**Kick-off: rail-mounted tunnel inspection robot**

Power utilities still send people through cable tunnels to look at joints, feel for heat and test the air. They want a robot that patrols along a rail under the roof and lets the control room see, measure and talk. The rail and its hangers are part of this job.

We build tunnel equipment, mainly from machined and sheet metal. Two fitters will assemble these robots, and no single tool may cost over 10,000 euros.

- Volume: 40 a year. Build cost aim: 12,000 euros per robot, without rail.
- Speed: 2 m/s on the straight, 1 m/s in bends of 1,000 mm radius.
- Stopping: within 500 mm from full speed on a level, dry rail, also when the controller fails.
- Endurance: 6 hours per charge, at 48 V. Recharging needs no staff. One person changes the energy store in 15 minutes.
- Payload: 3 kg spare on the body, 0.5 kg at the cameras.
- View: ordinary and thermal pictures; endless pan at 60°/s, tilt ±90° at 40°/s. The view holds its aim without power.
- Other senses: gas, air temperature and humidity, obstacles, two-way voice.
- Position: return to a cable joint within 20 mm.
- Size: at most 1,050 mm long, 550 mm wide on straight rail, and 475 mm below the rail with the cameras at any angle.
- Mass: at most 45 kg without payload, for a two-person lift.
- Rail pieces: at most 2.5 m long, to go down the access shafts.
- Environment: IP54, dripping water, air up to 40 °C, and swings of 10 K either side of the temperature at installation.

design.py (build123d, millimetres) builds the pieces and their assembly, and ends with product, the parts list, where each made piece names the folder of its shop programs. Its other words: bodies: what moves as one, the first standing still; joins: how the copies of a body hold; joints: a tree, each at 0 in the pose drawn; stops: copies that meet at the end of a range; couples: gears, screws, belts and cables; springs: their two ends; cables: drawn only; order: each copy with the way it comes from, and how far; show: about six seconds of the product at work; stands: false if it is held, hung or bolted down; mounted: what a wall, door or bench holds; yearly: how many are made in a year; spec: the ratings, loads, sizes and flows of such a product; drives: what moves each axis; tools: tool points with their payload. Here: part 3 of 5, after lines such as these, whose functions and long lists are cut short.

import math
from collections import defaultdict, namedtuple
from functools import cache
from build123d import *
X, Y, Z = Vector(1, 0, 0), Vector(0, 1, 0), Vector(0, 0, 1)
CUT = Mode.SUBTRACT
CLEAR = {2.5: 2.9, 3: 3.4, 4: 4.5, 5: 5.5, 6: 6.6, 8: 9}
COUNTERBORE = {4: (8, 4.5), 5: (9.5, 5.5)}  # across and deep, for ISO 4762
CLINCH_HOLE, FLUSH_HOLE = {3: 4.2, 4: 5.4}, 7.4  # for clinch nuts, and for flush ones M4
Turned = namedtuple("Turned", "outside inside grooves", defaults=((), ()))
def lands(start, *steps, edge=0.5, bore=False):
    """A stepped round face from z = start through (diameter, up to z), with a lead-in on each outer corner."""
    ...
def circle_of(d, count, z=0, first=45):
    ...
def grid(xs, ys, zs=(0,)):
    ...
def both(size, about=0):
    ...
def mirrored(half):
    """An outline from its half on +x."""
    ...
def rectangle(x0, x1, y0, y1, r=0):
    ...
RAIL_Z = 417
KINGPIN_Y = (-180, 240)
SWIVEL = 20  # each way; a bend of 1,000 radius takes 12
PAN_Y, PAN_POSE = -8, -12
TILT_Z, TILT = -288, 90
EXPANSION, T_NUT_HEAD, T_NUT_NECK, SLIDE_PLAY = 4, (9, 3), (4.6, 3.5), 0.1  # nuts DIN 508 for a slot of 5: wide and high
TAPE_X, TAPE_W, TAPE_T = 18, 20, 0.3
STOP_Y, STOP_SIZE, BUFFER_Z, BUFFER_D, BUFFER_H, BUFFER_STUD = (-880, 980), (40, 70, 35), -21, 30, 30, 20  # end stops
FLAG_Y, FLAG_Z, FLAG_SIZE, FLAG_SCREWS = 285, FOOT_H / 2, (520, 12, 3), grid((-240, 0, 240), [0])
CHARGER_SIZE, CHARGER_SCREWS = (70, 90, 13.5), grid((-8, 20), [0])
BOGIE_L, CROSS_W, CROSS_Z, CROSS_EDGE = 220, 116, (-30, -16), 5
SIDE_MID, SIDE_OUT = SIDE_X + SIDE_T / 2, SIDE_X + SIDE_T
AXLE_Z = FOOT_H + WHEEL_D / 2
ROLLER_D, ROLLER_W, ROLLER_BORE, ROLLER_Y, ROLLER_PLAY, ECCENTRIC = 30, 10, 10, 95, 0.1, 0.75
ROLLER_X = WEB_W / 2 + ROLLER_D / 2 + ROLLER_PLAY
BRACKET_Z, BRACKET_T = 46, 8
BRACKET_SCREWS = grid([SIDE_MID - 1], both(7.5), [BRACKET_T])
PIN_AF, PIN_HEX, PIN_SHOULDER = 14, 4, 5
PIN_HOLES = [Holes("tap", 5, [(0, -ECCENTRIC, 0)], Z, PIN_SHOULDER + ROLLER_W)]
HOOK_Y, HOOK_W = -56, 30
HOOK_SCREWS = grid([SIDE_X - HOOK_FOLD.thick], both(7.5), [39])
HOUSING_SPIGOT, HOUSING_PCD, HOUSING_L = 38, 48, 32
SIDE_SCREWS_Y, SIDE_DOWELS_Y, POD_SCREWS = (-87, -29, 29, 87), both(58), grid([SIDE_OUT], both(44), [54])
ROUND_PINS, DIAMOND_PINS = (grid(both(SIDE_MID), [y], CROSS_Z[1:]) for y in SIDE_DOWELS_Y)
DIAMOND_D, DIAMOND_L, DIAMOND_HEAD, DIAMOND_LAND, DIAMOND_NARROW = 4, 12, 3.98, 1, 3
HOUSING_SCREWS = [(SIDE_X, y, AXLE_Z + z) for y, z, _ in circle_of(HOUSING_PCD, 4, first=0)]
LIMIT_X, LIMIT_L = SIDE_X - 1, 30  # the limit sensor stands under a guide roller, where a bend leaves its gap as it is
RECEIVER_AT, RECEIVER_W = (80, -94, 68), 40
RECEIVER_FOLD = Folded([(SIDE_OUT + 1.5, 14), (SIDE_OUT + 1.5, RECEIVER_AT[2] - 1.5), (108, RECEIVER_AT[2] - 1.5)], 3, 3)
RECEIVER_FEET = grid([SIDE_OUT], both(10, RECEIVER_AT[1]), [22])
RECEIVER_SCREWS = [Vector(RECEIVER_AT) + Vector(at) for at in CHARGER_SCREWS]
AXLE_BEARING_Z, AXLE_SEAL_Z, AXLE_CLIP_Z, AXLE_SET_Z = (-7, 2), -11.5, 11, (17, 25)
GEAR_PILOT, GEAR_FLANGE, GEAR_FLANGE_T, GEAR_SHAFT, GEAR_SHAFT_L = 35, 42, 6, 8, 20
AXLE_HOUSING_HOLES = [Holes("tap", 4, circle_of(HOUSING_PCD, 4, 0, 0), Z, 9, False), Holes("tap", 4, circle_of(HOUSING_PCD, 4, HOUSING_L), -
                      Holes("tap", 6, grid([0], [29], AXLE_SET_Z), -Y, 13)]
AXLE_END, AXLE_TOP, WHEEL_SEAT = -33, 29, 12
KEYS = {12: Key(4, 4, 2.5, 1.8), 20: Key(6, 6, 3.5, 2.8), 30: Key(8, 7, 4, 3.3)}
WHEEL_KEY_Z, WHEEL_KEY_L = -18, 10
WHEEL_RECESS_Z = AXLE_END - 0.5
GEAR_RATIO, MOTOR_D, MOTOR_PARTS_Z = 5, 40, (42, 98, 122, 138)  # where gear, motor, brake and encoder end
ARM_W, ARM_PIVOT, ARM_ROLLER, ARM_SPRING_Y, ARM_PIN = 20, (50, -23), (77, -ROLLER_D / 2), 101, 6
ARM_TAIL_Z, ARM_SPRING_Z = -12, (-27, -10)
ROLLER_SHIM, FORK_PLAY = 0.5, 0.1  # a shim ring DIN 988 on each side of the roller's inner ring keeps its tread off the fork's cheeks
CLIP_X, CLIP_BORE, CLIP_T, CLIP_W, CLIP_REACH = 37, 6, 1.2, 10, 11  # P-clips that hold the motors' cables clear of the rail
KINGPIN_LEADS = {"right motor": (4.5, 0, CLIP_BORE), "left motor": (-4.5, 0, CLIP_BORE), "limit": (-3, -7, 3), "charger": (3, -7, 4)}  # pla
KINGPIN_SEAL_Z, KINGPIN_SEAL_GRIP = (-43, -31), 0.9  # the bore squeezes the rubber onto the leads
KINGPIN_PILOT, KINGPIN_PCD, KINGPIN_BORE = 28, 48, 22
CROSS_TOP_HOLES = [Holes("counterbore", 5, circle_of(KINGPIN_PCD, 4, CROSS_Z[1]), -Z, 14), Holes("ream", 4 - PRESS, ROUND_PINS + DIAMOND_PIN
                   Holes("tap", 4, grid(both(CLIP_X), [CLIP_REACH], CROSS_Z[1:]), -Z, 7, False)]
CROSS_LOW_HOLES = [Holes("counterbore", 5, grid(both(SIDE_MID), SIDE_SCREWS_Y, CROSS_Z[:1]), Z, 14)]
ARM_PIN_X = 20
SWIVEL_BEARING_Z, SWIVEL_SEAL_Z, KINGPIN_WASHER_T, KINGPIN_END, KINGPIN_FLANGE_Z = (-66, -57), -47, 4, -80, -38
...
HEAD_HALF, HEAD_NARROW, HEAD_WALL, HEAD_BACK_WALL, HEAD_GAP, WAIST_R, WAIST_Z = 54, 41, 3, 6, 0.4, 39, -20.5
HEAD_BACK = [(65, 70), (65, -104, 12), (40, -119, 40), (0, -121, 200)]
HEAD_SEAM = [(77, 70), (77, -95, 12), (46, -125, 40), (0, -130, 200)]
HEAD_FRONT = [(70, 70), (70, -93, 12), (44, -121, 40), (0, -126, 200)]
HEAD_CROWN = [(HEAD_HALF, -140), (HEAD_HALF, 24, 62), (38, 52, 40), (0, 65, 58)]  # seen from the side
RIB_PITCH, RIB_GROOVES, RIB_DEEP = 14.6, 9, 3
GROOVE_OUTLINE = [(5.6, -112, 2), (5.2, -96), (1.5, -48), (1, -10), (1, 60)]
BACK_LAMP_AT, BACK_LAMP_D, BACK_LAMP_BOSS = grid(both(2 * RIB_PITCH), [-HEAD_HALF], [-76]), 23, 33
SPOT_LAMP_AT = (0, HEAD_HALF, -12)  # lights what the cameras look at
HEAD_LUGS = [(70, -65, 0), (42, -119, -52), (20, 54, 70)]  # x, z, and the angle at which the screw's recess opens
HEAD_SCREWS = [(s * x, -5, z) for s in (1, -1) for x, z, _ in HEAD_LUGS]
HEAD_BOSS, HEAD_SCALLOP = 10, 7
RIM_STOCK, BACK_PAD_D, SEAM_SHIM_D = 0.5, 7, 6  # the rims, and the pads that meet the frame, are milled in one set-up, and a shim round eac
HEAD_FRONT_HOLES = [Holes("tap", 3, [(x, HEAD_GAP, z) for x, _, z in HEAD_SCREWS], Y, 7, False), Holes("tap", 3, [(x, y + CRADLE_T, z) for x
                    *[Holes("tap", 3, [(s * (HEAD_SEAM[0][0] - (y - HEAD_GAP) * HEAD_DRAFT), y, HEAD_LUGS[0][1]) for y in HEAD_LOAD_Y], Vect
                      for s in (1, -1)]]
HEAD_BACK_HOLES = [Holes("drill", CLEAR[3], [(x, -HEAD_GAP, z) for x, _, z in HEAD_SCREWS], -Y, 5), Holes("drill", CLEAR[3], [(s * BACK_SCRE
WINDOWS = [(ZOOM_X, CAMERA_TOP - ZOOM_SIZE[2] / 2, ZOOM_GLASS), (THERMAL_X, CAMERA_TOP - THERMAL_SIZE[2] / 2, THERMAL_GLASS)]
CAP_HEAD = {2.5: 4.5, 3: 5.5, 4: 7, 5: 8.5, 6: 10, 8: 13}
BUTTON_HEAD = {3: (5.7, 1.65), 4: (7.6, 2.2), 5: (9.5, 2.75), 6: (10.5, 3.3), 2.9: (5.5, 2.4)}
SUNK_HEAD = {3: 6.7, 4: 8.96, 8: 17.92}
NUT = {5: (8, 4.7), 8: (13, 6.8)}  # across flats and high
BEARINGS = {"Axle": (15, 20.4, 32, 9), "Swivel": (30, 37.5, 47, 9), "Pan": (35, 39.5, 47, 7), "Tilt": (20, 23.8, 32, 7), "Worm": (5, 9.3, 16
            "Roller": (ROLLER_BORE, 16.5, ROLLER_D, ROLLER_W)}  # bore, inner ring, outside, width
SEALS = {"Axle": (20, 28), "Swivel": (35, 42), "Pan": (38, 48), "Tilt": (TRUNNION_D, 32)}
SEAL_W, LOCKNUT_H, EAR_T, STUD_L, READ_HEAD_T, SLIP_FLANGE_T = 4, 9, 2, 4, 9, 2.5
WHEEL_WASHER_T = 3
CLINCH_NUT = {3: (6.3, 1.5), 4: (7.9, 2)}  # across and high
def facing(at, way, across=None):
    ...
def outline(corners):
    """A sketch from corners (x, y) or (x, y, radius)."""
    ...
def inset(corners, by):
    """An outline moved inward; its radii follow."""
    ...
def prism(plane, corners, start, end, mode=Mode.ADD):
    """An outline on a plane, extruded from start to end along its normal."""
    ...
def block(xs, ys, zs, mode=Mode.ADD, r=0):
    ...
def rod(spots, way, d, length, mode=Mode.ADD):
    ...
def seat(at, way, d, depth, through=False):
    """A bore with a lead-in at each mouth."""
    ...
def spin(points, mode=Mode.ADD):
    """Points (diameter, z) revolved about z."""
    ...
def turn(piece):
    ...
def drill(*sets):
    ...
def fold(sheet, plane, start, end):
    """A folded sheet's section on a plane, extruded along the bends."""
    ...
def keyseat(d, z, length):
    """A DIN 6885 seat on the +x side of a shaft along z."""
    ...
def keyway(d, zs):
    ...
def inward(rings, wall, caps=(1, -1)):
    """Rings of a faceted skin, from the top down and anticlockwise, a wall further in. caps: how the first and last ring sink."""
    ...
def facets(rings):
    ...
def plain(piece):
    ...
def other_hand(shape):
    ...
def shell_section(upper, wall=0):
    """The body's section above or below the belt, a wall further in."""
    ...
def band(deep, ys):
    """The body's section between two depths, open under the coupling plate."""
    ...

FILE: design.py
def bare_board(size, screws):
    with BuildPart() as board:
        with BuildSketch() as flat:
            if isinstance(size, tuple):
                RectangleRounded(*size, 2)
            else:
                Circle(size / 2)
                with Locations(*screws):
                    Circle(4.5)
                fillet(flat.vertices().filter_by(lambda corner: abs(corner.Y) > 1), 1.5)
            with Locations(*screws):
                Circle(1.6, mode=CUT)
        extrude(amount=BOARD_T)
    return board.part


def make_power_board():
    return bare_board(POWER_BOARD, POWER_SCREWS)


def make_motion_board():
    return bare_board(MOTION_BOARD, MOTION_SCREWS)


def make_head_board():
    return bare_board(HEAD_BOARD, HEAD_BOARD_SCREWS)


def make_lamp_board():
    return bare_board(LAMP_BOARD_D, LAMP_BOARD_SCREWS)


# ---------------------------------------------------------------- pan and tilt drives
@cache
def make_worm():
    """One start, right-handed; a gap faces +y at z = 0."""
    flank = WORM_GAP / 2 + (WORM_TIP + 1 - WORM_ROOT) / 2 * math.tan(math.radians(PRESSURE))
    gap = Plane.XZ * outline([(WORM_ROOT / 2, -WORM_GAP / 2), (WORM_TIP / 2 + 0.5, -flank), (WORM_TIP / 2 + 0.5, flank), (WORM_ROOT / 2, WORM_GAP / 2)])
    one_turn = Solid.sweep(gap.face(), Edge.make_helix(LEAD, LEAD, WORM_PD / 2), is_frenet=True)
    with BuildPart() as worm:
        turn(WORM)
        for k in range(-5, 5):
            add(Pos(0, 0, (k - 0.25) * LEAD) * one_turn, mode=CUT)
        drill(WORM_HOLES)
    return worm.part


def worm_wheel(teeth, bore, hub):
    """A throated wheel, whose flanks wrap the worm and bear on it along a line; a tooth and the keyway point to +x at mid width. hub: its side along z."""
    pitch_r, rims = MODULE * teeth / 2, []
    centres = pitch_r + WORM_PD / 2

    def half_gap(r, h, side):
        """How far round the worm's thread sweeps at a radius, h from mid width."""
        reach = []
        for roll in (math.radians(k / 4) for k in range(-160, 161)):
            out, along = centres - r * math.cos(roll), r * math.sin(roll)
            flank = (LEAD / 2 + BACKLASH) / 2 + (WORM_PD / 2 - math.hypot(out, h)) * math.tan(math.radians(PRESSURE))
            if math.hypot(out, h) < WORM_PD / 2 + 1.3 * MODULE:
                reach.append(side * (roll - (along - LEAD * math.atan2(h, out) / 2 / math.pi) / pitch_r) + flank / pitch_r)
        return max(reach)

    for h in (WORM_WHEEL_W * k / 4 for k in range(-2, 3)):
        root_r, throat_r = (centres - math.sqrt((WORM_PD / 2 + deep * MODULE) ** 2 - h ** 2) for deep in (1.25, -1))
        tip_r, edges = min(throat_r, pitch_r + 1.75 * MODULE), []
        radii = (root_r, (root_r + tip_r) / 2, tip_r)
        flanks = [[Vector(r, 0, h).rotate(Axis.Z, math.degrees(way * (math.pi / teeth - half_gap(r, h, -way)))) for r in radii] for way in (-1, 1)]
        for k in range(teeth):
            rising, falling, following = ([at.rotate(Axis.Z, 360 * (k + step) / teeth) for at in flanks[side]] for step, side in ((0, 0), (0, 1), (1, 0)))
            edges += [Edge.make_three_point_arc(*rising), Edge.make_line(rising[2], falling[2]), Edge.make_three_point_arc(*falling[::-1]), Edge.make_line(falling[0], following[0])]
        rims.append(Wire(edges))
    with BuildPart() as wheel:
        add(Solid.make_loft(rims))
        rod([Z * hub * WORM_WHEEL_W / 2], Z * hub, round(bore) + 2 * WHEEL_BOSS_WALL, WHEEL_BOSS_L)
        seat(Z * -hub * WORM_WHEEL_W / 2, Z * hub, bore, WORM_WHEEL_W + WHEEL_BOSS_L, True)
        keyway(round(bore), both(WORM_WHEEL_W / 2 + WHEEL_BOSS_L))
    return wheel.part


def make_pan_wheel():
    return worm_wheel(PAN_TEETH, PAN_WHEEL_BORE, -1)


def make_tilt_wheel():
    return worm_wheel(TILT_TEETH, TILT_WHEEL_BORE, 1)


def make_worm_bracket():
    with BuildPart() as bracket:
        prism(Plane.XY, WORM_BRACKET, 0, WORM_WALLS_H[0])
        block(WORM_WALLS_X[:2], both(30), (SPINE_H, 50), CUT)
        block((WORM_WALLS_X[0], SPINE_X), both(30), (WORM_BASE_T, 50), CUT)
        block(WORM_WALLS_X[:2], (SPINE_HALF, 30), (WORM_BASE_T, 50), CUT)
        block(WORM_WALLS_X[1:], both(30), (WORM_WALLS_H[1], 50), CUT)
        prism(Plane.XY, WORM_SLOT, 0, WORM_BASE_T, CUT)
        drill(WORM_BRACKET_HOLES)
    return bracket.part


def make_worm_cap():
    with BuildPart() as cap:
        turn(WORM_CAP)
        drill(WORM_CAP_HOLES)
    return cap.part


def make_pan_housing():
    with BuildPart() as housing:
        turn(PAN_HOUSING)
        drill(PAN_HOUSING_HOLES)
    return housing.part


def make_pan_shaft():
    with BuildPart() as shaft:
        turn(PAN_SHAFT)
        keyseat(30, PAN_KEY_Z, WORM_KEY_L)
        drill(PAN_SHAFT_HOLES)
    return shaft.part


def make_pan_inner_spacer():
    return plain(PAN_INNER_SPACER)


def make_pan_outer_spacer():
    return plain(PAN_OUTER_SPACER)


def make_pan_sleeve():
    return plain(PAN_SLEEVE)


def make_slip_ring_bracket():
    with BuildPart() as bracket:
        fold(RING_BRACKET_FOLD, Plane.YZ, *both(RING_BRACKET_W / 2))
        rod(RING_BRACKET_SCREWS, -Z, CLEAR[4], RING_BRACKET_T, CUT)
        rod([Z * RING_BRACKET_Z], Z, 14, RING_BRACKET_T, CUT)
        drill(RING_BRACKET_HOLES)
    return bracket.part


# ---------------------------------------------------------------- yoke and head
def make_neck_disc():
    with BuildPart() as disc:
        rod([Z * DISC_Z[0]], Z, DISC_D, DISC_Z[1] - DISC_Z[0])
        seat(Z * DISC_Z[1], -Z, PAN_FLANGE_D + 0.05, DISC_RECESS)
        prism(Plane.XY, DISC_GROOVE, DISC_Z[1] - DISC_GROOVE_DEEP, DISC_Z[1], CUT)
        prism(Plane.XY, DISC_SLOT, *DISC_Z, CUT)
        drill(DISC_HOLES)
    return disc.part


def make_yoke_arm():
    with BuildPart() as arm:
        prism(Plane.YZ, YOKE_OUTLINE, YOKE_X, YOKE_OUT)
        block((YOKE_OUT, YOKE_FOOT_X), both(YOKE_HALF), (YOKE_FOOT_Z, DISC_Z[0]))
        block((YOKE_NOTCH[0], YOKE_FOOT_X), both(YOKE_NOTCH[1]), (YOKE_FOOT_Z, DISC_Z[0]), CUT)
        seat(X * YOKE_OUT, -X, TRUNNION_D, YOKE_T, True)
        drill(YOKE_HOLES, YOKE_TOP_HOLES)
    return arm.part


def make_cheek_cover():
    hollow = [[(YOKE_X - 1, *ring[0][1:]), *ring, (YOKE_X - 1, *ring[-1][1:])] for ring in inward(CHEEK_RINGS, CHEEK_WALL, (0, -1))]
    with BuildPart() as room:
        add(facets(hollow))
        for x, y, z in CHEEK_SCREWS:
            block((x, 100), (y - math.copysign(4.5, y), y * 2), (z + 4.5, -30), CUT)
    with BuildPart() as line:
        block(both(CHEEK_LINE / 2, YOKE_OUT - 1), both(60), (CHEEK_SCREWS[0][2], DISC_Z[0]))
        add(facets(inward(CHEEK_RINGS, CHEEK_LINE, (0, 0))), mode=CUT)
    with BuildPart() as cover:
        add(facets(CHEEK_RINGS))
        add([room.part, line.part], mode=CUT)
        block((YOKE_X - 1, YOKE_OUT), both(YOKE_HALF + 0.25), (YOKE_LOW - 0.25, DISC_Z[0]), CUT)
        rod([X * YOKE_X], X, 36.6, 18, CUT)
        rod(CHEEK_SCREWS, X, CLEAR[2.5], 5, CUT)
        for _, y, z in CHEEK_SCREWS:
            prism(Plane.YZ, rectangle(*sorted((y - math.copysign(2.6, y), 2 * y)), *both(2.6, z), 2.6), CHEEK_SEAT_X, 100, CUT)
    return cover.part


def make_drive_trunnion():
    with BuildPart() as trunnion:
        turn(DRIVE_TRUNNION)
        keyseat(20, TILT_KEY_X, WORM_KEY_L)
        drill(TRUNNION_HOLES, TILT_PIN_HOLES)
    return trunnion.part


def make_idle_trunnion():
    with BuildPart() as trunnion:
        turn(IDLE_TRUNNION)
        drill(TRUNNION_HOLES)
    return trunnion.part


def make_tilt_sleeve():
    with BuildPart() as sleeve:
        turn(TILT_SLEEVE)
        drill(TILT_SLEEVE_HOLES)
    return sleeve.part


def make_hub_gasket():
    return make_ring(FRAME_HUB, HUB_GASKET_D, FOAM_T)


def frame_plate(corners, holes):
    with BuildPart() as plate:
        prism(Plane.YZ, corners, FRAME_X, FRAME_X + FRAME_T)
        rod([X * FRAME_X], X, FRAME_HUB, FRAME_HUB_X - FRAME_X)
        rod([X * FRAME_X], X, FRAME_LIP, 13, CUT)
        seat(X * FRAME_HUB_X, -X, 32, FRAME_HUB_X - TILT_BEARING_X)
        drill(holes, FRAME_EDGE_HOLES)
    return plate.part


def make_drive_plate():
    return frame_plate(DRIVE_OUTLINE, DRIVE_PLATE_HOLES)


def make_idle_plate():
    return other_hand(frame_plate(IDLE_OUTLINE, IDLE_PLATE_HOLES))

def make_cradle():
    with BuildPart() as cradle:
        fold(CRADLE_FOLD, Plane.YZ, *both(CRADLE_X))
        block(both(CRADLE_TAB_X), (26, 40), (-100, -60), CUT)
        rod(grid([ZOOM_X], ZOOM_SCREWS_Y, [CRADLE_Z]) + grid([THERMAL_X], THERMAL_SCREWS_Y, [CRADLE_Z]), -Z, CLEAR[3], CRADLE_T, CUT)
        rod(CRADLE_TAB_SCREWS, Y, CLEAR[3], CRADLE_T, CUT)
        drill(CRADLE_HOLES)
    return cradle.part


def crown(wall):
    """The head seen from the side, as a bar along x."""
    with BuildPart() as bar:
        prism(Plane.YZ, inset(mirrored(HEAD_CROWN), wall), -90, 90)
    return bar.part


def head_solid(way, wall, end_wall):
    """Half of the head toward +y or -y, a wall under its surface: wide below, waisted between the cheeks."""
    ends = [(way * (HEAD_GAP - bool(wall)), HEAD_SEAM), (way * (HEAD_HALF + 1), HEAD_FRONT if way > 0 else HEAD_BACK)]
    with BuildPart() as half:
        loft([Plane.XZ.offset(-y) * outline(inset(mirrored(corners), wall)) for y, corners in ends], ruled=True)
        add(crown(end_wall), mode=Mode.INTERSECT)
        for s in (1, -1):
            waist = [(s * (HEAD_NARROW - wall), 80), (s * (HEAD_NARROW - wall), WAIST_Z - WAIST_R - wall, WAIST_R + wall), (s * 100, WAIST_Z - WAIST_R - wall), (s * 100, 80)]
            prism(Plane.XZ, waist, -60, 60, CUT)
    return half.part


@cache
def head_room(way):
    with BuildPart() as room:
        add(head_solid(way, HEAD_WALL, HEAD_WALL + 0.5 if way > 0 else HEAD_BACK_WALL))
        rod([(x, -2 * way, z) for x, _, z in HEAD_SCREWS], way * Y, HEAD_BOSS + 3, 60, CUT)
        for s in (1, -1):
            x, z, _ = HEAD_LUGS[0]
            block((s * (x - (HEAD_BOSS + 3) / 2), s * 90), both(60), (z, z + 20), CUT)
        if way > 0:
            rod([(x, y + CRADLE_T, z) for x, y, z in CRADLE_TAB_SCREWS], Y, HEAD_BOSS, 30, CUT)
        else:
            for s in (1, -1):
                x, y, z = BACK_SCREW_AT
                prism(Plane.XZ, rectangle(*sorted((s * (x - 7.5), s * 50)), *both(6.5, z), 6), RIM_STOCK - y, 60, CUT)
                rod([(s * x, y, z)], -Y, BACK_PAD_D, 2 * RIM_STOCK, CUT)
    return room.part


@cache
def head_back_outside():
    with BuildPart() as grooves:
        for k in range(RIB_GROOVES):
            prism(Plane.XZ, [(c[0] + (k - RIB_GROOVES // 2) * RIB_PITCH, *c[1:]) for c in mirrored(GROOVE_OUTLINE)], 30, 60)
        add(crown(RIB_DEEP), mode=CUT)
        rod(BACK_LAMP_AT, Y, BACK_LAMP_BOSS, 10, CUT)
    with BuildPart() as back:
        add(head_solid(-1, 0, 0))
        add(grooves.part, mode=CUT)
        for (x, y, z), (*_, angle) in zip(HEAD_SCREWS, HEAD_LUGS * 2):
            out = Vector(math.copysign(math.cos(math.radians(angle)), x), 0, math.sin(math.radians(angle)))
            prism(Plane((x, y, z), out, -Y), rectangle(-HEAD_SCALLOP / 2, 20, *both(HEAD_SCALLOP / 2), HEAD_SCALLOP / 2), 0, 60, CUT)
        for s in (1, -1):
            x, y, z = BACK_SCREW_AT
            prism(Plane.XZ, rectangle(*sorted((s * (x - 5), s * 50)), *both(HEAD_SCALLOP / 2, z), HEAD_SCALLOP / 2), 4 - y, 60, CUT)
        rod(BACK_LAMP_AT, Y, BACK_LAMP_D + 0.3, HEAD_BACK_WALL, CUT)
        rod([X * -50], X, HUB_HOLE, 100, CUT)
    return back.part


@cache
def head_front_outside():
    with BuildPart() as front:
        add(head_solid(1, 0, 0))
        for x, z, d in WINDOWS:
            rod([(x, HEAD_HALF, z)], -Y, d + 0.4, GLASS_T, CUT)
            rod([(x, HEAD_HALF, z)], -Y, d - 4, HEAD_WALL + 0.5, CUT)
        rod([SPOT_LAMP_AT], -Y, BACK_LAMP_D + 0.3, HEAD_WALL + 0.5, CUT)
        rod([X * -50], X, HUB_HOLE, 100, CUT)
    return front.part


@cache
def make_head_back():
    with BuildPart() as back:
        add(head_back_outside())
        add(head_room(-1), mode=CUT)
        drill(HEAD_BACK_HOLES)
    return back.part


@cache
def make_head_front():
    with BuildPart() as front:
        add(head_front_outside())
        add(head_room(1), mode=CUT)
        drill(HEAD_FRONT_HOLES)
    return front.part


def head_gasket(upper):
    """Follows the rim from hub to hub; 1 thick, squeezed to 0.8."""
    rims = make_head_front().faces().filter_by(Plane.XZ).filter_by_position(Axis.Y, 0, 2 * HEAD_GAP).sort_by(Axis.Z)
    with BuildPart() as gasket:
        extrude(Plane.XZ.offset(-HEAD_GAP).to_local_coords(rims[-1 if upper else 0]), 1, Z)
        rod([(x, z, 0) for x, _, z in HEAD_SCREWS], Z, SEAM_SHIM_D, 1, CUT)
    return gasket.part


def make_upper_head_gasket():
    return head_gasket(True)


def make_lower_head_gasket():
    return head_gasket(False)


# ---------------------------------------------------------------- bought parts
def hexagon(across, start, end, mode=Mode.ADD):
    return prism(Plane.XY, [p[:2] for p in circle_of(across / math.cos(math.pi / 6), 6, first=0)], start, end, mode)


def make_ring(bore, outside, width, start=0):
    with BuildPart() as ring:
        spin([(bore, start), (outside, start), (outside, start + width), (bore, start + width)])
    return ring.part


def make_screw(kind, d, length):
    with BuildPart() as screw:
        head, top = [], 0
        if kind == "Cap screw":
            head, top = [(CAP_HEAD[d], 0), (CAP_HEAD[d], 0.9 * d), (CAP_HEAD[d] - 0.2 * d, d)], d
        elif kind == "Low-head screw":
            head, top = [(LOW_HEAD[0], 0), LOW_HEAD], LOW_HEAD[1]
        elif kind in ("Button screw", "Tapping screw"):
            across, top = BUTTON_HEAD[d]
            head = [(across, 0), (across, 0.15 * top), (0.9 * across, 0.4 * top), (0.7 * across, 0.8 * top), (0.75 * d, top)]
        neck = [(d, (d - SUNK_HEAD[d]) / 2), (SUNK_HEAD[d], 0)] if kind == "Countersunk screw" else [(d, 0)]
        spin([(0, -length), (0.8 * d, -length), (d, 0.1 * d - length), *neck, *head, (0, top)])
        if kind == "Hex bolt":
            hexagon(NUT[d][0], 0, 5.3)
        elif kind != "Threaded rod":
            hexagon(d * (0.75 if kind == "Cap screw" else 0.55), top - 0.45 * d, top, CUT)
    return screw.part


def make_nut(d, across, height, collar=0):
    with BuildPart() as nut:
        hexagon(across, 0, height)
        if collar:
            rod([Z * height], Z, across - 1.5, collar)
        Hole(d / 2)
    return nut.part


def make_dowel_pin(d, length):
    return plain(Turned(lands(0, (d, length), edge=0.1 * d)))


def make_diamond_pin():
    """The shank lies below z = 0; the head keeps a land on each side along x."""
    with BuildPart() as pin:
        turn(Turned(lands(-DIAMOND_L / 2, (DIAMOND_D, 0), (DIAMOND_HEAD, DIAMOND_L / 2), edge=0.1 * DIAMOND_D)))
        for s in (1, -1):
            relief = [(0, s * DIAMOND_NARROW / 2), (DIAMOND_D / 2, s * DIAMOND_LAND / 2), (DIAMOND_D / 2, s * DIAMOND_D)]
            prism(Plane.XY, mirrored(relief), 0, DIAMOND_L / 2, CUT)
    return pin.part


def make_clinch_nut(d):
    return plain(Turned(lands(-0.9, (CLINCH_HOLE[d], 0), CLINCH_NUT[d], edge=0), [(d, -0.9), (d, CLINCH_NUT[d][1])]))


def make_flush_nut():
    return make_ring(4, FLUSH_HOLE, 2.3, -2.3)


def make_port_socket():
    """Screws into the box's wall, which ends at z = 0, and seals under its hexagon."""
    with BuildPart() as socket:
        turn(Turned(lands(-BOX_WALL, (12, PORT_L))))
        hexagon(15, 0, 4)
        rod([Z * PORT_L], -Z, 8.4, 8, CUT)
    return socket.part


def make_port_plug():
    """Lies as it does on its socket."""
    with BuildPart() as plug:
        turn(Turned(lands(PLUG_Z[0], (15, 19), (13, 21), (14.5, 36), (11, PLUG_Z[1]))))
        rod([Z * PLUG_Z[0]], Z, 12, PORT_L - PLUG_Z[0], CUT)
    return plug.part


def make_neck_plug():
    return plain(Turned(lands(-6, (7, 0), (NECK_PLUG_D, NECK_PLUG_L - 4), (7, NECK_PLUG_L))))


def make_neck_socket():
    with BuildPart() as socket:
        turn(Turned(lands(-NECK_PLUG_L, (7, 4 - NECK_PLUG_L), (NECK_PLUG_D, 0))))
        rod([Z * 0], -Z, 7, 6.5, CUT)
    return socket.part


def make_kingpin_seal(count):
    """Slit to each of its holes."""
    with BuildPart() as seal:
        turn(Turned(lands(KINGPIN_SEAL_Z[0], (KINGPIN_BORE + 2 * KINGPIN_SEAL_GRIP, KINGPIN_SEAL_Z[1]), edge=2)))
        for x, y, d in list(KINGPIN_LEADS.values())[:count]:
            rod([(x, y, KINGPIN_SEAL_Z[0])], Z, d, 20, CUT)
    return seal.part


def make_standoff(height):
    with BuildPart() as standoff:
        hexagon(5.5, 0, height)
        rod([Z * 0], -Z, 3, STUD_L)
        rod([Z * height], -Z, 3, 5, CUT)
    return standoff.part


def make_slot_nut():
    with BuildPart() as nut:
        prism(Plane.XZ, mirrored([(3.9, 1.2), (3.9, 0), (6.75, 0), (6.75, -4), (4.5, -6.4)]), -11, 11)
        Hole(4)
    return nut.part


def make_t_nut():
    """The top of its neck is at z = 0, and it slides along y."""
    (head, head_h), (neck, neck_h) = T_NUT_HEAD, T_NUT_NECK
    with BuildPart() as nut:
        block(both(neck / 2), both(head / 2), (-neck_h, 0))
        block(both(head / 2), both(head / 2), (-neck_h - head_h, -neck_h))
        Hole(2)
    return nut.part


def make_buffer():
    return plain(Turned(lands(-BUFFER_STUD, (8, 0), (BUFFER_D, BUFFER_H), edge=0.6)))


def make_heat_pad():
    with BuildPart() as pad:
        block(both(HEAT_PAD_SIZE[0] / 2), both(HEAT_PAD_SIZE[1] / 2), (0, HEAT_PAD_SIZE[2]))
    return pad.part


def make_code_tape():
    with BuildPart() as tape:
        block(both(TAPE_W / 2, TAPE_X), (STOP_Y[0] + 5, STOP_Y[1] - 5), (-TAPE_T, 0))
    return tape.part


def make_inner_ring(kind):
    bore, ring, _, width = BEARINGS[kind]
    return plain(Turned([(ring, 0), (ring, width)], lands(0, (bore, width), edge=0.3, bore=True)))


def make_outer_ring(kind):
    _, ring, outside, width = BEARINGS[kind]
    steps = [(outside, width - 1), (outside + 2, width)] if kind == "Worm" else [(outside, width)]
    return plain(Turned(lands(0, *steps, edge=0.3), [(ring + 0.55, 0), (ring + 0.55, width)]))


def make_seal(kind):
    shaft, bore = SEALS[kind]
    with BuildPart() as seal:
        spin([(shaft + 1, 0), (bore, 0), (bore, SEAL_W), (bore - 2, SEAL_W), (bore - 2, 1.2), (shaft + 2.5, 1.2), (shaft + 2, SEAL_W - 0.5), (shaft, SEAL_W - 1)])
    return seal.part


def make_circlip(bore, outside, thick):
    with BuildPart() as clip:
        add(make_ring(bore, outside, thick))
        block((0, outside), both(bore / 10), (0, thick), CUT)
    return clip.part


def make_key(d, length):
    """Lies in a shaft of diameter d along z, with its underside on x = 0."""
    with BuildPart() as key:
        prism(Plane(Z * 0, Z, X), rectangle(*both(length / 2), *both(KEYS[d].wide / 2), KEYS[d].wide / 2), 0, KEYS[d].high)
    return key.part


def make_locknut():
    with BuildPart() as nut:
        turn(Turned([(45, 0), (45, LOCKNUT_H - 2), (38, LOCKNUT_H)], [(30, 0), (30, LOCKNUT_H)]))
        with PolarLocations(22.5, 4):
            Box(4, 5, 2 * LOCKNUT_H, mode=CUT)
    return nut.part


def make_bush():
    return plain(Turned(lands(-BUSH_T, (BUSH_NECK, 0), (BUSH_HEAD, BUSH_T), edge=0), [(9, -BUSH_T), (9, BUSH_T)]))


def make_cable_bush():
    return plain(Turned(lands(-6, (TRUNNION_BORE, 0), (TRUNNION_BORE + 4, 1), edge=0), lands(-6, (LEAD_D, 1), edge=0.4, bore=True)))


def make_cable_clip(bore, reach, screw):
    """The cable runs along y; the screw is on +x."""
    with BuildPart() as clip:
        block((0, reach + screw + 1), both(CLIP_W / 2), (0, 2 * CLIP_T))
        with Locations(Plane.XZ * Pos(0, CLIP_T + bore / 2)):
            Cylinder(bore / 2 + CLIP_T, CLIP_W)
            Cylinder(bore / 2, CLIP_W, mode=CUT)
        rod([X * reach], Z, screw + 0.4, 2 * CLIP_T, CUT)
    return clip.part


def make_d_shaft(d, length, flat, flat_length, way):
    """Stands out along way * z; the flat faces +y."""
    with BuildPart() as shaft:
        rod([Z * 0], way * Z, d, length)
        block(both(d), (flat - d / 2, d), (way * (length - flat_length), way * length), CUT)
    return shaft.part


def make_wheel_gear():
    with BuildPart() as gear:
        turn(Turned(lands(-2.5, (GEAR_PILOT, 0), (MOTOR_D, MOTOR_PARTS_Z[0]))))
        block(both(GEAR_FLANGE / 2), both(GEAR_FLANGE / 2), (0, GEAR_FLANGE_T), r=3)
        rod(circle_of(HOUSING_PCD, 4), Z, CLEAR[4], GEAR_FLANGE_T, CUT)
        rod([Z * 0], -Z, GEAR_SHAFT + 0.2, 3, CUT)
    return gear.part


def make_motor_part(k):
    """The motor with its cable outlet (1), the brake with its hand release (2), or the encoder (3)."""
    start, end = MOTOR_PARTS_Z[k - 1:k + 1]
    with BuildPart() as part:
        turn(Turned(lands(start, (MOTOR_D - k + 1, end), edge=1)))
        if k == 1:
            block(both(7), (-MOTOR_D / 2 - 10, 0), (start + 2, start + 18), r=2)
        if k == 2:
            block(both(8), (0, MOTOR_D / 2 + 2), both(5, (start + end) / 2), r=3)
            rod([Z * (start + end) / 2 + Y * (MOTOR_D / 2 + 1)], Y, 8, 9)
    return part.part


def make_stepper(part):
    with BuildPart() as motor:
        for zs in ((-8, 0), (-STEPPER_L, 8 - STEPPER_L)) if part == "caps" else ((8 - STEPPER_L, -8),):
            block(both(STEPPER_S / 2), both(STEPPER_S / 2), zs, r=4 if part == "caps" else 8)
        if part == "caps":
            rod([Z * 2], -Z, STEPPER_PILOT, STEPPER_L)
            rod([Z * 0], Z, 5.2, 2, CUT)
            rod(grid(both(STEPPER_P / 2), both(STEPPER_P / 2)), -Z, 3, 4.5, CUT)
        else:
            Hole(STEPPER_PILOT / 2)
    return motor.part


def make_module(size, screws):
    """A cased unit that stands on z = 0, on ears."""
    with BuildPart() as module:
        ears = [0 if max(abs(p[k]) for p in screws) + 4 < size[k] / 2 else 8 for k in (0, 1)]
        block(both(size[0] / 2 - ears[0]), both(size[1] / 2 - ears[1]), (0, size[2]), r=2)
        block(both(size[0] / 2), both(size[1] / 2), (0, EAR_T), r=2)
        rod(screws, Z, CLEAR[3], size[2], CUT)
    return module.part


def make_barcode_reader():
    """Its lens looks up."""
    with BuildPart() as reader:
        block(both(READER_SIZE[0] / 2, TAPE_X), both(READER_SIZE[1] / 2, READER_Y), (READER_Z - READER_SIZE[2], READER_Z), r=4)
        rod([(TAPE_X, READER_Y, READER_Z)], -Z, 40, 1, CUT)
        rod(READER_SCREWS, X, 4, 7, CUT)
    return reader.part


def make_limit_switch():
    """Its face is at z = 0."""
    return plain(Turned(lands(0, (8, LIMIT_L), edge=0.4)))


def make_charging_pad():
    """The coil faces up, over a ferrite back."""
    with BuildPart() as pad:
        block(both(CHARGER_SIZE[0] / 2), both(CHARGER_SIZE[1] / 2), (0, CHARGER_SIZE[2]), r=8)
        rod(CHARGER_SCREWS, Z, 4, 7, CUT)
    return pad.part


def make_battery():
    with BuildPart() as battery:
        Box(*BATTERY_SIZE, align=(Align.CENTER, Align.CENTER, Align.MIN))
        fillet(battery.edges(), 4)
        prism(Plane.XZ, rectangle(*both(PACK_PLUG[0] / 2), *both(PACK_PLUG[2] / 2, PACK_Z - FLOOR_Z - SHEET), 3), BATTERY_SIZE[1] / 2, BATTERY_SIZE[1] / 2 + PACK_PLUG[1])
        chamfer(battery.faces().sort_by(Axis.Y)[0].edges(), 2)
    return battery.part


def make_pack_socket():
    """The back of its flange is at z = 0, and the pack comes from +z."""
    mouth = rectangle(*both(PACK_PLUG[0] / 2), *both(PACK_PLUG[2] / 2), 3)
    with BuildPart() as socket:
        block(both(PACK_FLANGE[0] / 2), both(PACK_FLANGE[2] / 2), (0, PACK_FLANGE[1]), r=3)
        prism(Plane.XY, mouth, -PACK_SOCKET_L[0], 0)
        prism(Plane.XY, inset(mouth, -2.5), 0, PACK_SOCKET_L[1])
        prism(Plane.XY, inset(mouth, -0.2), BATTERY_Y - BATTERY_SIZE[1] / 2 - PACK_PLUG[1] - PACK_SOCKET_Y - 0.5, PACK_SOCKET_L[1], CUT)
        rod([(x, 0, 0) for x, _, _ in PACK_SOCKET_SCREWS], Z, CLEAR[4], PACK_FLANGE[1], CUT)
    return socket.part


def make_end_seal():
    """As it lies on a cap's lip, before the shells squeeze it by a third."""
    return band((LIP_DEEP[0] - TAPE_SEAL[1], LIP_DEEP[0]), both(TAPE_SEAL[0] / 2))


def make_belt_seal():
    """Stuck to the lower shell, along its right edge; the upper shell presses its free half in."""
    up, down = ((Vector(*SECTION[k]) - Vector(*SECTION[2])).normalized() * BELT_SEAL[0] / 2 for k in (1, 3))
    outer, inner = (Vector(*shell_section(True, deep)[0][2][:2]) for deep in (WALL, WALL + BELT_SEAL[1]))
    corners = [outer + down, outer, outer + up + X * BELT_PRESS, inner + up + X * BELT_PRESS, inner, inner + down]
    with BuildPart() as strip:
        prism(Plane.XZ, [(at.X, at.Y) for at in corners], *both(BELT_SEAL_L / 2))
    return strip.part


def make_drain_plug():
    """Its head lies on z = 0."""
    return plain(Turned([(DRAIN_D, -WALL - 0.8), (DRAIN_D + 1, -WALL - 0.3), (DRAIN_D + 1, -WALL), (DRAIN_D, -WALL), (DRAIN_D, 0), (DRAIN_D + 4, 0), (DRAIN_D + 2, 1.2)]))


def make_panel_unit(thread, behind, *front):
    """A unit for one round hole, with the panel's face at z = 0; front: steps (diameter, up to z)."""
    return plain(Turned(lands(-behind, (thread, 0), *front)))


def make_main_switch():
    with BuildPart() as switch:
        add(make_panel_unit(SWITCH_D, 36, (29, 5), (22, 8)))
        block(both(11), both(3), (8, 18), r=2)
    return switch.part


def make_stop_body():
    with BuildPart() as body:
        add(make_panel_unit(22, 13, (29.5, 11)))
        rod([Z * 11], -Z, 18.3, 12, CUT)
    return body.part


def make_stop_head():
    with BuildPart() as head:
        rod([Z * 20], Z, 40, 19)
        fillet(head.edges().group_by(Axis.Z)[-1], 9)
        rod([Z * 20], -Z, 18, 15)
    return head.part


def make_stop_contacts():
    with BuildPart() as contacts:
        block(both(14.7), both(14.7), (-19, -13), r=2)
        for s in (1, -1):
            block((s * 0.2, s * 10), both(19), (-47, -19))
    return contacts.part


def make_speaker():
    return plain(Turned([(50, 0), (50, 2.5), (28, 9), (24, 9), (24, 16)]))


def make_ranger():
    """Two lenses look along +z; the flange's front is at z = 0."""
    with BuildPart() as ranger:
        block(both(27), both(31), (-3, 0), r=3)
        block(both(25), both(18), (-45, 0), r=3)
        rod(grid(both(12), [0]), Z, 21, 6)
        rod([(x, z - sum(EYE_Z) / 2, 0) for x, _, z in RANGER_SCREWS], -Z, CLEAR[3], 3, CUT)
    return ranger.part


def make_beacon_base():
    with BuildPart() as base:
        block(both(36), (BEACON_Y, BEACON_Y + 3), BEACON_Z)
        block(both(BEACON_W / 2 - 0.5), (BEACON_Y - 8, BEACON_Y + 12), (BEACON_Z[0] + 0.5, BEACON_Z[1] - 0.5))
        rod(BEACON_SCREWS, Y, CLEAR[3], 3, CUT)
    return base.part


def make_beacon_lens(side):
    low, high = BEACON_Z[0] + 0.5, BEACON_Z[1] - 0.5
    with BuildPart() as lens:
        prism(Plane.YZ, [(BEACON_Y - 8, low), (BEACON_Y - 13, low), (BEACON_Y - 24, high), (BEACON_Y - 8, high)], *sorted((0, side * (BEACON_W / 2 - 0.5))))
    return lens.part


def make_cup_reflector():
    """Six reflector cups in one plated moulding, on legs; the board's face is at z = 0."""
    with BuildPart() as optic:
        rod([Z * 12], Z, LAMP_D, 2)
        rod(grid([0], both(24)) + grid(both(25), [0]), Z, 3, 12)
        with Locations(*[(x, y, 8.5) for x, y, _ in LED_AT]):
            Cone(4, 8.3, 11)
            Cone(3, 7.5, 11, mode=CUT)
    return optic.part


def make_back_lamp():
    return plain(Turned([(BACK_LAMP_D, -9), (BACK_LAMP_D, -1), (17, -1), (14, -3), (9, -3), (5, -0.5)]))


def make_encoder_ring():
    """A hub with its set screw on +x, under the magnetic track."""
    with BuildPart() as ring:
        turn(Turned(lands(0, (ENCODER_HUB, ENCODER_W / 2), (ENCODER_D, ENCODER_W)), lands(0, (20.04, ENCODER_W), bore=True)))
        rod([Z * ENCODER_SET_Z], X, 3, ENCODER_HUB / 2, CUT)
    return ring.part


def make_read_head():
    """Faces the ring's rim from +x."""
    with BuildPart() as head:
        block((ENCODER_D / 2 + 0.6, 27.5), both(12), (0, READ_HEAD_T), r=1)
        rod(ENCODER_SCREWS, Z, CLEAR[3], READ_HEAD_T, CUT)
    return head.part


def make_slip_ring_stator():
    with BuildPart() as stator:
        turn(Turned(lands(0, (44, SLIP_FLANGE_T), (22, SLIP_FLANGE_T + 26))))
        rod(SLIP_RING_SCREWS, Z, CLEAR[3], SLIP_FLANGE_T, CUT)
    return stator.part


def make_camera(size, screws_y, lens):
    """Hangs by its top at z = 0, and looks along +y."""
    front = screws_y[0] + size[1] - (6 if lens > 24 else 10)
    with BuildPart() as camera:
        block(both(size[0] / 2), (front - size[1], front), (-size[2], 0))
        fillet(camera.edges().filter_by(Axis.Y), 8 if lens > 24 else 3)
        rod([(0, front, -size[2] / 2)], Y, lens, LENS_Y - front)
        rod(grid([0], screws_y), -Z, 3, 5, CUT)
    return camera.part


# ---------------------------------------------------------------- where each copy lies, and the order of assembly
HERE = Location()
ROBOT = Pos(0, 0, RAIL_Z)
HEAD = ROBOT * Pos(0, PAN_Y, TILT_Z) * Rot(0, 0, PAN_POSE)
BOGIES = {"front": ROBOT * Pos(0, KINGPIN_Y[0]), "rear": ROBOT * Pos(0, KINGPIN_Y[1]) * Rot(0, 0, 180)}
PLACES, BODIES, JOINS = defaultdict(list), defaultdict(list, rail=[]), []
JOINTS, STOPS, COUPLES, SPRINGS, DRIVES = [], [], [], [], []


class Bench:
    """A sub-assembly that is built on its own: its frame, the body that it moves with, and its steps."""

    def __init__(self, name, frame, body, steps=None):
        self.name, self.frame, self.body, self.steps = name, frame, body, [] if steps is None else steps

    def at(self, place=HERE, body=None):
        return Bench(self.name, self.frame * place, body or self.body, self.steps)

    def aside(self, name, place=HERE, body=None):
        return Bench(name, self.frame * place, body or self.body)

    def point(self, at):
        return [round(c, 3) for c in (self.frame * Pos(at)).position]

    def way(self, way):
        return [round(c, 5) for c in (self.frame * Pos(way)).position - self.frame.position]

    def copy(self, piece, place=HERE, body=None):
        PLACES[piece].append(self.frame * place)
        BODIES[body or self.body].append(f"{piece}-{len(PLACES[piece])}")
        return BODIES[body or self.body][-1]

    def step(self, copies, way=None, travel=60):
        """way: where it comes from; a list of moves leads from its place outward."""
        how = {} if way is None else {"path": [self.way(move) for move in way]} if isinstance(way, list) else {"from": self.way(way), "travel": travel}
        self.steps.append({"put": copies, **how})

    def put(self, piece, way=None, places=(HERE,), travel=60, **joins):
        copies = [self.copy(piece, place) for place in ([places] if isinstance(places, Location) else places)]
        self.step(copies, way, travel)
        JOINS.extend([copy, other, kind] for kind, other in joins.items() for copy in copies)
        return copies[0]

    def screw(self, piece, spots, way, lift=0, travel=60, **joins):
        """Pieces that lie along their own z, put in from that side."""
        return self.put(piece, way, [facing(Vector(at) + way * lift, way) for at in spots], travel, **joins)

    def bearing(self, kind, place, way, inner, outer, travel=60):
        rings = [self.copy(f"{kind} bearing inner ring", place, inner), self.copy(f"{kind} bearing outer ring", place, outer)]
        self.step(rings, way, travel)
        return rings

    def take(self, bench, way=None, travel=200):
        self.steps.append({"group": bench.name, "steps": bench.steps})
        self.step([f"@{bench.name}"], way, travel)

    def hinge(self, name, on, at, axis, **more):
        JOINTS.append({"name": name, "type": "hinge", "on": on, "moves": name, "at": self.point(at), "axis": self.way(axis), **more})


def last(piece):
    return f"{piece}-{len(PLACES[piece])}"

def build_side(side, name):
    """A side plate with its wheel and drive, two guide rollers and a hook."""
    plate, wheel = side.put("Side plate"), f"{name} wheel"
    axle = side.at(Plane((SIDE_OUT, 0, AXLE_Z), Y, X).location)
    housing = axle.put("Axle housing", Z)
    side.screw("Cap screw M4x12", HOUSING_SCREWS, -X, -COUNTERBORE[4][1])
    axle.put("Axle seal", -Z, Pos(0, 0, AXLE_SEAL_Z), press=housing)
    rings = [axle.bearing("Axle", Pos(0, 0, z), Z, wheel, side.body) for z in AXLE_BEARING_Z]
    axle.put("Axle circlip", Z, Pos(0, 0, AXLE_CLIP_Z), snap=housing)
    turning = axle.at(body=wheel)
    shaft = turning.put("Stub axle", Z, travel=80)
    JOINS.extend(join for inner, outer in rings for join in ([inner, shaft, "press"], [outer, housing, "press"]))
    turning.put("Seal sleeve", -Z)
    turning.put("Key 4x4x10", X, Pos(WHEEL_SEAT / 2 - KEYS[WHEEL_SEAT].seat, 0, WHEEL_KEY_Z), press=shaft)
    tread = turning.aside(wheel)
    tyre = tread.put("Wheel tyre", Z, overmould=tread.put("Wheel hub"))
    turning.take(tread, -Z, 60)
    turning.screw("Wheel washer", [Z * WHEEL_RECESS_Z], -Z)
    turning.screw("Button screw M5x12", [Z * WHEEL_RECESS_Z], -Z, WHEEL_WASHER_T)
    motor = axle.at(Pos(0, 0, HOUSING_L))
    parts = [motor.copy(part) for part in ("Wheel gear", "Wheel motor", "Wheel brake", "Wheel encoder")] + [motor.copy("Gear shaft", body=wheel)]
    motor.step(parts, Z)
    motor.screw("Cap screw M4x12", circle_of(HOUSING_PCD, 4), Z, GEAR_FLANGE_T, 150)
    turning.screw("Set screw M4x6", grid([0], [9], AXLE_SET_Z), Y)
    axle.screw("Set screw M6x6", AXLE_HOUSING_HOLES[2].at, Y, -1)  # with thread sealant, they plug the key's way
    axle.hinge(wheel, side.body, Z * 0, Z)
    COUPLES.append({"follows": wheel, "drive": "travel", "between": [tyre, "Rail-1"], "friction": True})
    DRIVES.append({"joint": wheel, "by": [parts[0], parts[-1]], "rated": 1.5, "peak": 4.5, "speed": 3000 / GEAR_RATIO * 6, "brake": True})
    for y, end in zip(both(ROLLER_Y), ("first", "second")):
        corner, roller = side.at(Pos(0, y, BRACKET_Z)), f"{name} {end} roller"
        corner.put("Roller bracket", Z)
        corner.screw("Cap screw M5x16", BRACKET_SCREWS, Z)
        pin = corner.at(Pos(ROLLER_X, 0, 0) * Rot(180, 0, 0))
        pin.put("Eccentric pin", Z)
        pin.screw("Washer M5", PIN_HOLES[0].at, -Z, BRACKET_T)
        pin.screw("Cap screw M5x16", PIN_HOLES[0].at, -Z, BRACKET_T + 1)
        pin.step([pin.copy("Roller bearing", Pos(0, 0, PIN_SHOULDER)), pin.copy("Roller tread", Pos(0, 0, PIN_SHOULDER), roller)], Z)
        pin.screw("Roller washer", PIN_HOLES[0].at, Z, PIN_SHOULDER + ROLLER_W)
        pin.screw("Button screw M5x8", PIN_HOLES[0].at, Z, PIN_SHOULDER + ROLLER_W + 1)
        pin.hinge(roller, side.body, Z * PIN_SHOULDER, Z)
    hook = side.at(Pos(0, HOOK_Y))
    hook.put("Hook", -X)
    hook.screw("Cap screw M4x12", HOOK_SCREWS, -X)
    return plate


def build_bogie(bogie, end):
    member = bogie.put("Cross member")
    kingpin = bogie.put("Kingpin", -Z)
    bogie.screw("Stop pin", KINGPIN_HOLES[1].at, -Z, press=kingpin)
    bogie.screw("Cap screw M5x16", CROSS_TOP_HOLES[0].at, Z, -COUNTERBORE[5][1])
    bogie.screw("Dowel pin 4x12", ROUND_PINS, Z, -6, press=member)
    bogie.put("Diamond pin", Z, [Pos(at) for at in DIAMOND_PINS], press=member)
    arm = bogie.aside(f"{end} arm", body=f"{end} arm")
    lever, roller = arm.put("Roller arm"), f"{end} under roller"
    fork = facing((-ROLLER_W / 2, *ARM_ROLLER), X)
    arm.step([arm.copy("Roller bearing", fork), arm.copy("Roller tread", fork, roller)], Z)
    arm.put("Roller shim", Z, [fork * Pos(0, 0, z) for z in (-ROLLER_SHIM, ROLLER_W)])
    arm.screw("Dowel pin 10x20", [(-ARM_W / 2, *ARM_ROLLER)], X, press=lever)
    spring = bogie.put("Arm spring", Z, Pos(0, ARM_SPRING_Y, ARM_SPRING_Z[0]))
    bogie.take(arm, Z, 60)
    bogie.screw("Dowel pin 6x40", [(-ARM_PIN_X, *ARM_PIVOT)], X, travel=100, press=member)
    bogie.hinge(arm.body, bogie.body, (0, *ARM_PIVOT), X, range=[-3.8, 0])
    bogie.hinge(roller, arm.body, (0, *ARM_ROLLER), X)
    STOPS.append({"joint": arm.body, "at": -3.8, "between": [lever, member]})
    SPRINGS.append({"copy": spring, **{key: [body, bogie.point((0, ARM_SPRING_Y, z))] for key, body, z in zip(("from", "to"), (bogie.body, arm.body), ARM_SPRING_Z)}})
    bogie.put("Cable clip", Z, [Pos(x, 0, CROSS_Z[1]) * Rot(0, 0, 90) for x in both(CLIP_X)])
    bogie.screw("Button screw M4x8", CROSS_TOP_HOLES[2].at, Z, 2 * CLIP_T)
    for hand, angle in (("right", 0), ("left", 180)):
        side = bogie.aside(f"{end} {hand} side", Rot(0, 0, angle))
        build_side(side, f"{end} {hand}")
        bogie.take(side, Z, 120)
    bogie.screw("Cap screw M5x20", CROSS_LOW_HOLES[0].at, -Z, -COUNTERBORE[5][1])
    bogie.screw("Limit switch", [(-LIMIT_X, -ROLLER_Y, FLAG_Z)], -X)
    bogie.screw("Limit switch nut", [(-SIDE_OUT, -ROLLER_Y, FLAG_Z)], -X)
    if end == "rear":
        charger = bogie.aside("receiver")
        charger.put("Receiver bracket")
        charger.put("Charger receiver", Z, Pos(RECEIVER_AT))
        charger.screw("Button screw M4x8", RECEIVER_SCREWS, -Z, RECEIVER_FOLD.thick)
        bogie.take(charger, Z, 100)
        bogie.screw("Button screw M4x10", RECEIVER_FEET, X, RECEIVER_FOLD.thick)
    bogie.put(f"{end.title()} kingpin seal", -Z, press=kingpin)


def build_pods(bogie):
    for hand, s in (("right", 1), ("left", -1)):
        tub = bogie.put(f"Pod tub {hand}", s * X, travel=250)
        bogie.screw("Cap screw M4x16", [(s * (POD_IN + 3), y, z) for _, y, z in POD_SCREWS], s * X, travel=30)
        for (x, y, z), way in LID_SCREWS:
            bogie.screw("Insert M3x4", [(s * x, y, z)], way, -LID_SEAT_T - SEAM_GAP, press=tub)
        bogie.put(f"Pod lid {hand}", Z, travel=80)
        for (x, y, z), way in LID_SCREWS:
            bogie.screw("Button screw M3x8", [(s * x, y, z)], way)


def build_carrier(carrier):
    """The coupling plate, hung from both bogies by their kingpins."""
    plate, top = carrier.put("Coupling plate"), PLATE_Z + PLATE_T
    membrane = carrier.put("Roof membrane", Z, Pos(0, 0, top), glue=plate)
    carrier.put("Reader pane", Z, Pos(0, 0, top + MEMBRANE_T), glue=membrane)
    carrier.put("Reader bracket", -Z)
    carrier.screw("Button screw M4x10", READER_FEET, -Z, READER_FOLD.thick)
    carrier.put("Barcode reader", X)
    carrier.screw("Button screw M4x8", READER_SCREWS, -X, READER_FOLD.thick)
    bracket = carrier.aside("tail bracket")
    bracket.put("Tail bracket")
    for name, at in TAIL_PORTS.items():
        bracket.screw(f"{port_kind(name)} socket", [at], Y)
    bracket.screw("Socket nut", TAIL_PORTS.values(), -Y, TAIL_BRACKET_FOLD.thick)
    carrier.take(bracket, -Z, 60)
    carrier.screw("Button screw M4x10", TAIL_BRACKET_FEET, -Z, TAIL_BRACKET_FOLD.thick)
    for end, frame in BOGIES.items():
        pivot, bogie = Bench(f"{end} pivot", frame, "body"), Bench(f"{end} bogie", frame, f"{end} bogie")
        housing = pivot.put("Kingpin housing")
        pivot.put("Swivel seal", Z, Pos(0, 0, SWIVEL_SEAL_Z), press=housing)
        rings = [pivot.bearing("Swivel", Pos(0, 0, z), -Z, bogie.body, "body") for z in SWIVEL_BEARING_Z[::-1]]
        pivot.put("Retaining ring", -Z, Pos(0, 0, SWIVEL_BEARING_Z[0] - 1.75), snap=housing)
        for z, way in zip(SWIVEL_FLANGE_Z, (-Z, Z)):
            pivot.screw("Rubber bush", circle_of(BUSH_PCD, 4, z), way)
        pivot.screw("Bush sleeve", circle_of(BUSH_PCD, 4, PLATE_Z), -Z)
        carrier.take(pivot, -Z, 120)
        under = Bench(carrier.name, frame, "body", carrier.steps)
        under.screw("Bush washer", circle_of(BUSH_PCD, 4, SWIVEL_FLANGE_Z[0]), -Z, BUSH_T)
        under.screw("Cap screw M6x25", circle_of(BUSH_PCD, 4, SWIVEL_FLANGE_Z[0]), -Z, BUSH_T + 1.6)
        build_bogie(bogie, end)
        carrier.take(bogie, Z, 80)
        JOINS.extend(join for inner, outer in rings for join in ([inner, last("Kingpin"), "press"], [outer, housing, "press"]))
        under.at(body=bogie.body).screw("Kingpin washer", [Z * SWIVEL_BEARING_Z[0]], -Z)
        under.at(body=bogie.body).screw("Locknut", [Z * (SWIVEL_BEARING_Z[0] - KINGPIN_WASHER_T)], -Z)
        bogie.hinge(f"{end} swivel", "body", Z * SWIVEL_BEARING_Z[1], Z, moves=bogie.body, range=list(both(SWIVEL)))
        STOPS.extend({"joint": f"{end} swivel", "at": at, "between": [last("Stop pin"), housing]} for at in both(SWIVEL))


def build_worm_unit(bench, joint, base, wheel, teeth, **rating):
    """A stepper and its worm on their bracket, which slides in toward the wheel."""
    unit, turning = bench.aside(f"{joint} drive"), f"{joint} worm"
    unit.put("Worm bracket")
    axis = unit.at(Plane((0, 0, WORM_HIGH), Z, X).location)
    inner, outer = axis.bearing("Worm", Pos(0, 0, WORM_BEARING_X), Z, turning, bench.body)
    axis.put("Worm cap", Z, Pos(0, 0, WORM_WALLS_X[2]))
    unit.screw("Button screw M3x8", WORM_KEEPERS, X, WORM_CAP_T)
    worm = axis.at(body=turning).put("Worm", -Z, travel=80)
    axis.at(body=turning).put("Nyloc nut M5", Z, Pos(0, 0, WORM_THREAD[0]))
    motor = axis.at(Pos(0, 0, WORM_MOTOR_X) * Rot(0, 0, -90))
    parts = [motor.copy("Stepper caps"), motor.copy("Stepper stator"), motor.copy("Stepper shaft", body=turning)]
    motor.step(parts, -Z)
    unit.screw("Cap screw M3x8", STEPPER_SCREWS, X, 5)
    axis.at(body=turning).screw("Set screw M3x4", [(6, 0, WORM_SET_Z)], X)
    bench.take(unit, Y, 80)
    bench.screw("Dowel pin 3x10", WORM_DOWELS, Z, -10, press=base)
    bench.screw("Cap screw M4x10", WORM_SCREWS, Z)
    axis.hinge(turning, bench.body, Z * 0, Z)
    COUPLES.append({"follows": turning, "drive": joint, "ratio": teeth, "between": [worm, wheel]})
    DRIVES.append({"joint": joint, "by": [parts[0], parts[2]], "brake": False, **rating})


def fit_encoder_ring(bench, z, way, travel):
    ring = bench.at(Pos(0, 0, z))
    ring.put("Encoder ring", way, travel=travel)
    ring.screw("Set screw M3x5", [(ENCODER_HUB / 2, 0, ENCODER_SET_Z)], X, travel=30)


def build_head(head):
    """The camera frame between the yoke's arms, with the tilt drive and the cast halves round it."""
    frame = head.aside("camera frame", body="head")
    ends = [Plane(Z * 0, s * Y, s * X).location for s in (1, -1)]
    plates = [frame.put("Idle plate")]
    mount_board(frame.at(Plane((-FRAME_X, *HEAD_BOARD_AT), Y, X).location), "Head board", HEAD_BOARD_SCREWS)
    reader = frame.at(ends[1] * Pos(0, 0, FRAME_X - READ_HEAD_T))
    reader.put("Read head", -Z)
    reader.screw("Cap screw M3x16", ENCODER_SCREWS, -Z)
    post = frame.at(Plane((-FRAME_X, *LEAD_CLIP_AT), Y, X).location)
    post.put(f"Standoff M3x{LEAD_POST_H}", Z)
    post.put("Lead clip", Z, Pos(-LEAD_CLIP_REACH, 0, LEAD_POST_H))
    post.screw("Button screw M3x6", [Z * LEAD_POST_H], Z, 2 * CLIP_T)
    frame.put("Cradle", -Z)
    plates.insert(0, frame.put("Drive plate", Z))
    stops = [frame.screw("Stop pin", [at], X, -FRAME_T, press=plates[0]) for at in TILT_STOPS]
    frame.screw("Countersunk screw M3x8", CRADLE_HOLES[0].at, -Z)
    for camera, x, ys in (("Zoom camera", ZOOM_X, ZOOM_SCREWS_Y), ("Thermal camera", THERMAL_X, THERMAL_SCREWS_Y)):
        frame.put(camera, -Z, Pos(x, 0, CAMERA_TOP))
        frame.screw("Button screw M3x6", grid([x], ys, [CRADLE_Z]), Z, travel=110)
    rings = []
    for end, plate in zip(ends, plates):
        rings.append(frame.at(end).bearing("Tilt", Pos(0, 0, TILT_BEARING_X), Z, "yoke", "head"))
        frame.at(end).put("Tilt seal", Z, Pos(0, 0, TILT_SEAL_X + SEAL_W) * Rot(180, 0, 0), press=plate)
        frame.at(end).put("Hub gasket", Z, Pos(0, 0, HEAD_NARROW - FOAM_T), glue=plate)
        JOINS.append([rings[-1][1], plate, "press"])
    head.take(frame)
    drive, idle = (head.at(end) for end in ends)

    def fit_arm(k, name):
        side = head.aside(f"{name.lower()} arm")
        arm = side.at(Rot(0, 0, 180 * k))
        arm.screw("Dowel pin 4x12", YOKE_TOP_HOLES[1].at, Z, -7, press=arm.put("Yoke arm"))
        fitted = side.at(ends[k]).put(f"{name} trunnion", Z, travel=100, press=rings[k][0])
        side.at(ends[k]).screw("Cap screw M3x12", TRUNNION_HOLES[0].at, Z)
        head.take(side, ends[k].z_axis.direction, 70)
        return fitted

    trunnion = fit_arm(0, "Drive")
    drive.put("Tilt sleeve", [Z * -34, X * 80], Pos(0, 0, TILT_BEARING_X - TILT_SLEEVE_L))
    pin = drive.screw(f"Dowel pin 5x{TILT_PIN_L}", TILT_PIN_HOLES[0].at, -X, -TILT_PIN_HOLES[0].depth, press=trunnion)
    STOPS.extend({"joint": "tilt", "at": at, "between": [stop, pin]} for at, stop in zip(both(TILT), stops))
    drive.put("Key 6x6x12", X, Pos(10 - KEYS[20].seat, 0, TILT_KEY_X), press=trunnion)
    wheel = drive.put("Tilt wheel", [Z * -19, X * 80], Pos(0, 0, TILT_WHEEL_X))
    drive.put("Tilt circlip", [Z * -6, X * 80], Pos(0, 0, TILT_CLIP_X - 1.2), snap=trunnion)
    idle.put("Cable bush", Z, Pos(0, 0, TRUNNION_OUT), press=fit_arm(1, "Idle"))
    fit_encoder_ring(idle.at(Rot(0, 0, 180)), IDLE_END + 1, [Z * -13, X * 80], 60)
    inside = head.at(body="head")
    build_worm_unit(inside.at(Plane((FRAME_X, TILT_CENTRES, 0), Z, -X).location), "tilt", plates[0], wheel, TILT_TEETH, rated=2, peak=4, speed=40)
    front = inside.aside("head front")
    shell = front.put("Head front")
    for name, (x, z, _) in zip(("Zoom window", "Thermal window"), WINDOWS):
        front.screw(name, [(x, HEAD_HALF - GLASS_T, z)], Y, glue=shell)
    front.screw("Spot lamp", [SPOT_LAMP_AT], Y, glue=shell)
    inside.take(front, Y, 100)
    inside.screw("Cap screw M3x8", CRADLE_TAB_SCREWS, -Y, travel=100)
    for name in ("Upper head gasket", "Lower head gasket"):
        inside.put(name, -Y, Plane.XZ.offset(-HEAD_GAP).location, 80)
    inside.screw("Seam shim", [(x, HEAD_GAP, z) for x, _, z in HEAD_SCREWS], -Y)
    back = inside.aside("head back")
    back.put("Back lamp", Y, [facing(at, -Y) for at in BACK_LAMP_AT], glue=back.put("Head back"))
    inside.take(back, -Y, 100)
    inside.screw("Cap screw M3x10", HEAD_SCREWS + [(x, y - 4, z) for x, y, z in HEAD_BACK_HOLES[1].at], -Y)
    head.hinge("tilt", "yoke", Z * 0, X, moves="head", range=list(both(TILT)))


def mount_head(yoke):
    """The disc goes on the pan shaft with the slip ring's lead in its groove; the head follows as one unit."""
    yoke.put("Neck disc", -Z)
    yoke.screw("Countersunk screw M4x12", DISC_HOLES[0].at, -Z)
    head, arms = yoke.aside("head"), [yoke.at(Rot(0, 0, angle)) for angle in (0, 180)]
    build_head(head)
    yoke.take(head, -Z, 120)
    for arm in arms:
        arm.screw("Cap screw M5x16", YOKE_SCREWS, -Z, travel=200)
    coupling = yoke.at(Pos(NECK_PLUG_X, 0, NECK_PLUG_Z))
    coupling.step([coupling.copy("Neck plug"), coupling.copy("Neck socket")], -X)
    for arm in arms:
        arm.put("Cheek cover", X)
        arm.screw("Cap screw M2.5x10", CHEEK_SCREWS, X, CHEEK_SEAT_X - YOKE_OUT)


def mount_board(bench, board, screws, travel=60):
    bench.screw("Standoff M3x6", screws, Z, travel=travel)
    bench.put(board, Z, Pos(0, 0, POST_H), travel)
    bench.screw("Button screw M3x5", screws, Z, POST_H + BOARD_T, travel)


def port_kind(name):
    return name.split()[0].title() if name.split()[0] in ("motor", "battery", "aerial") else "Signal"
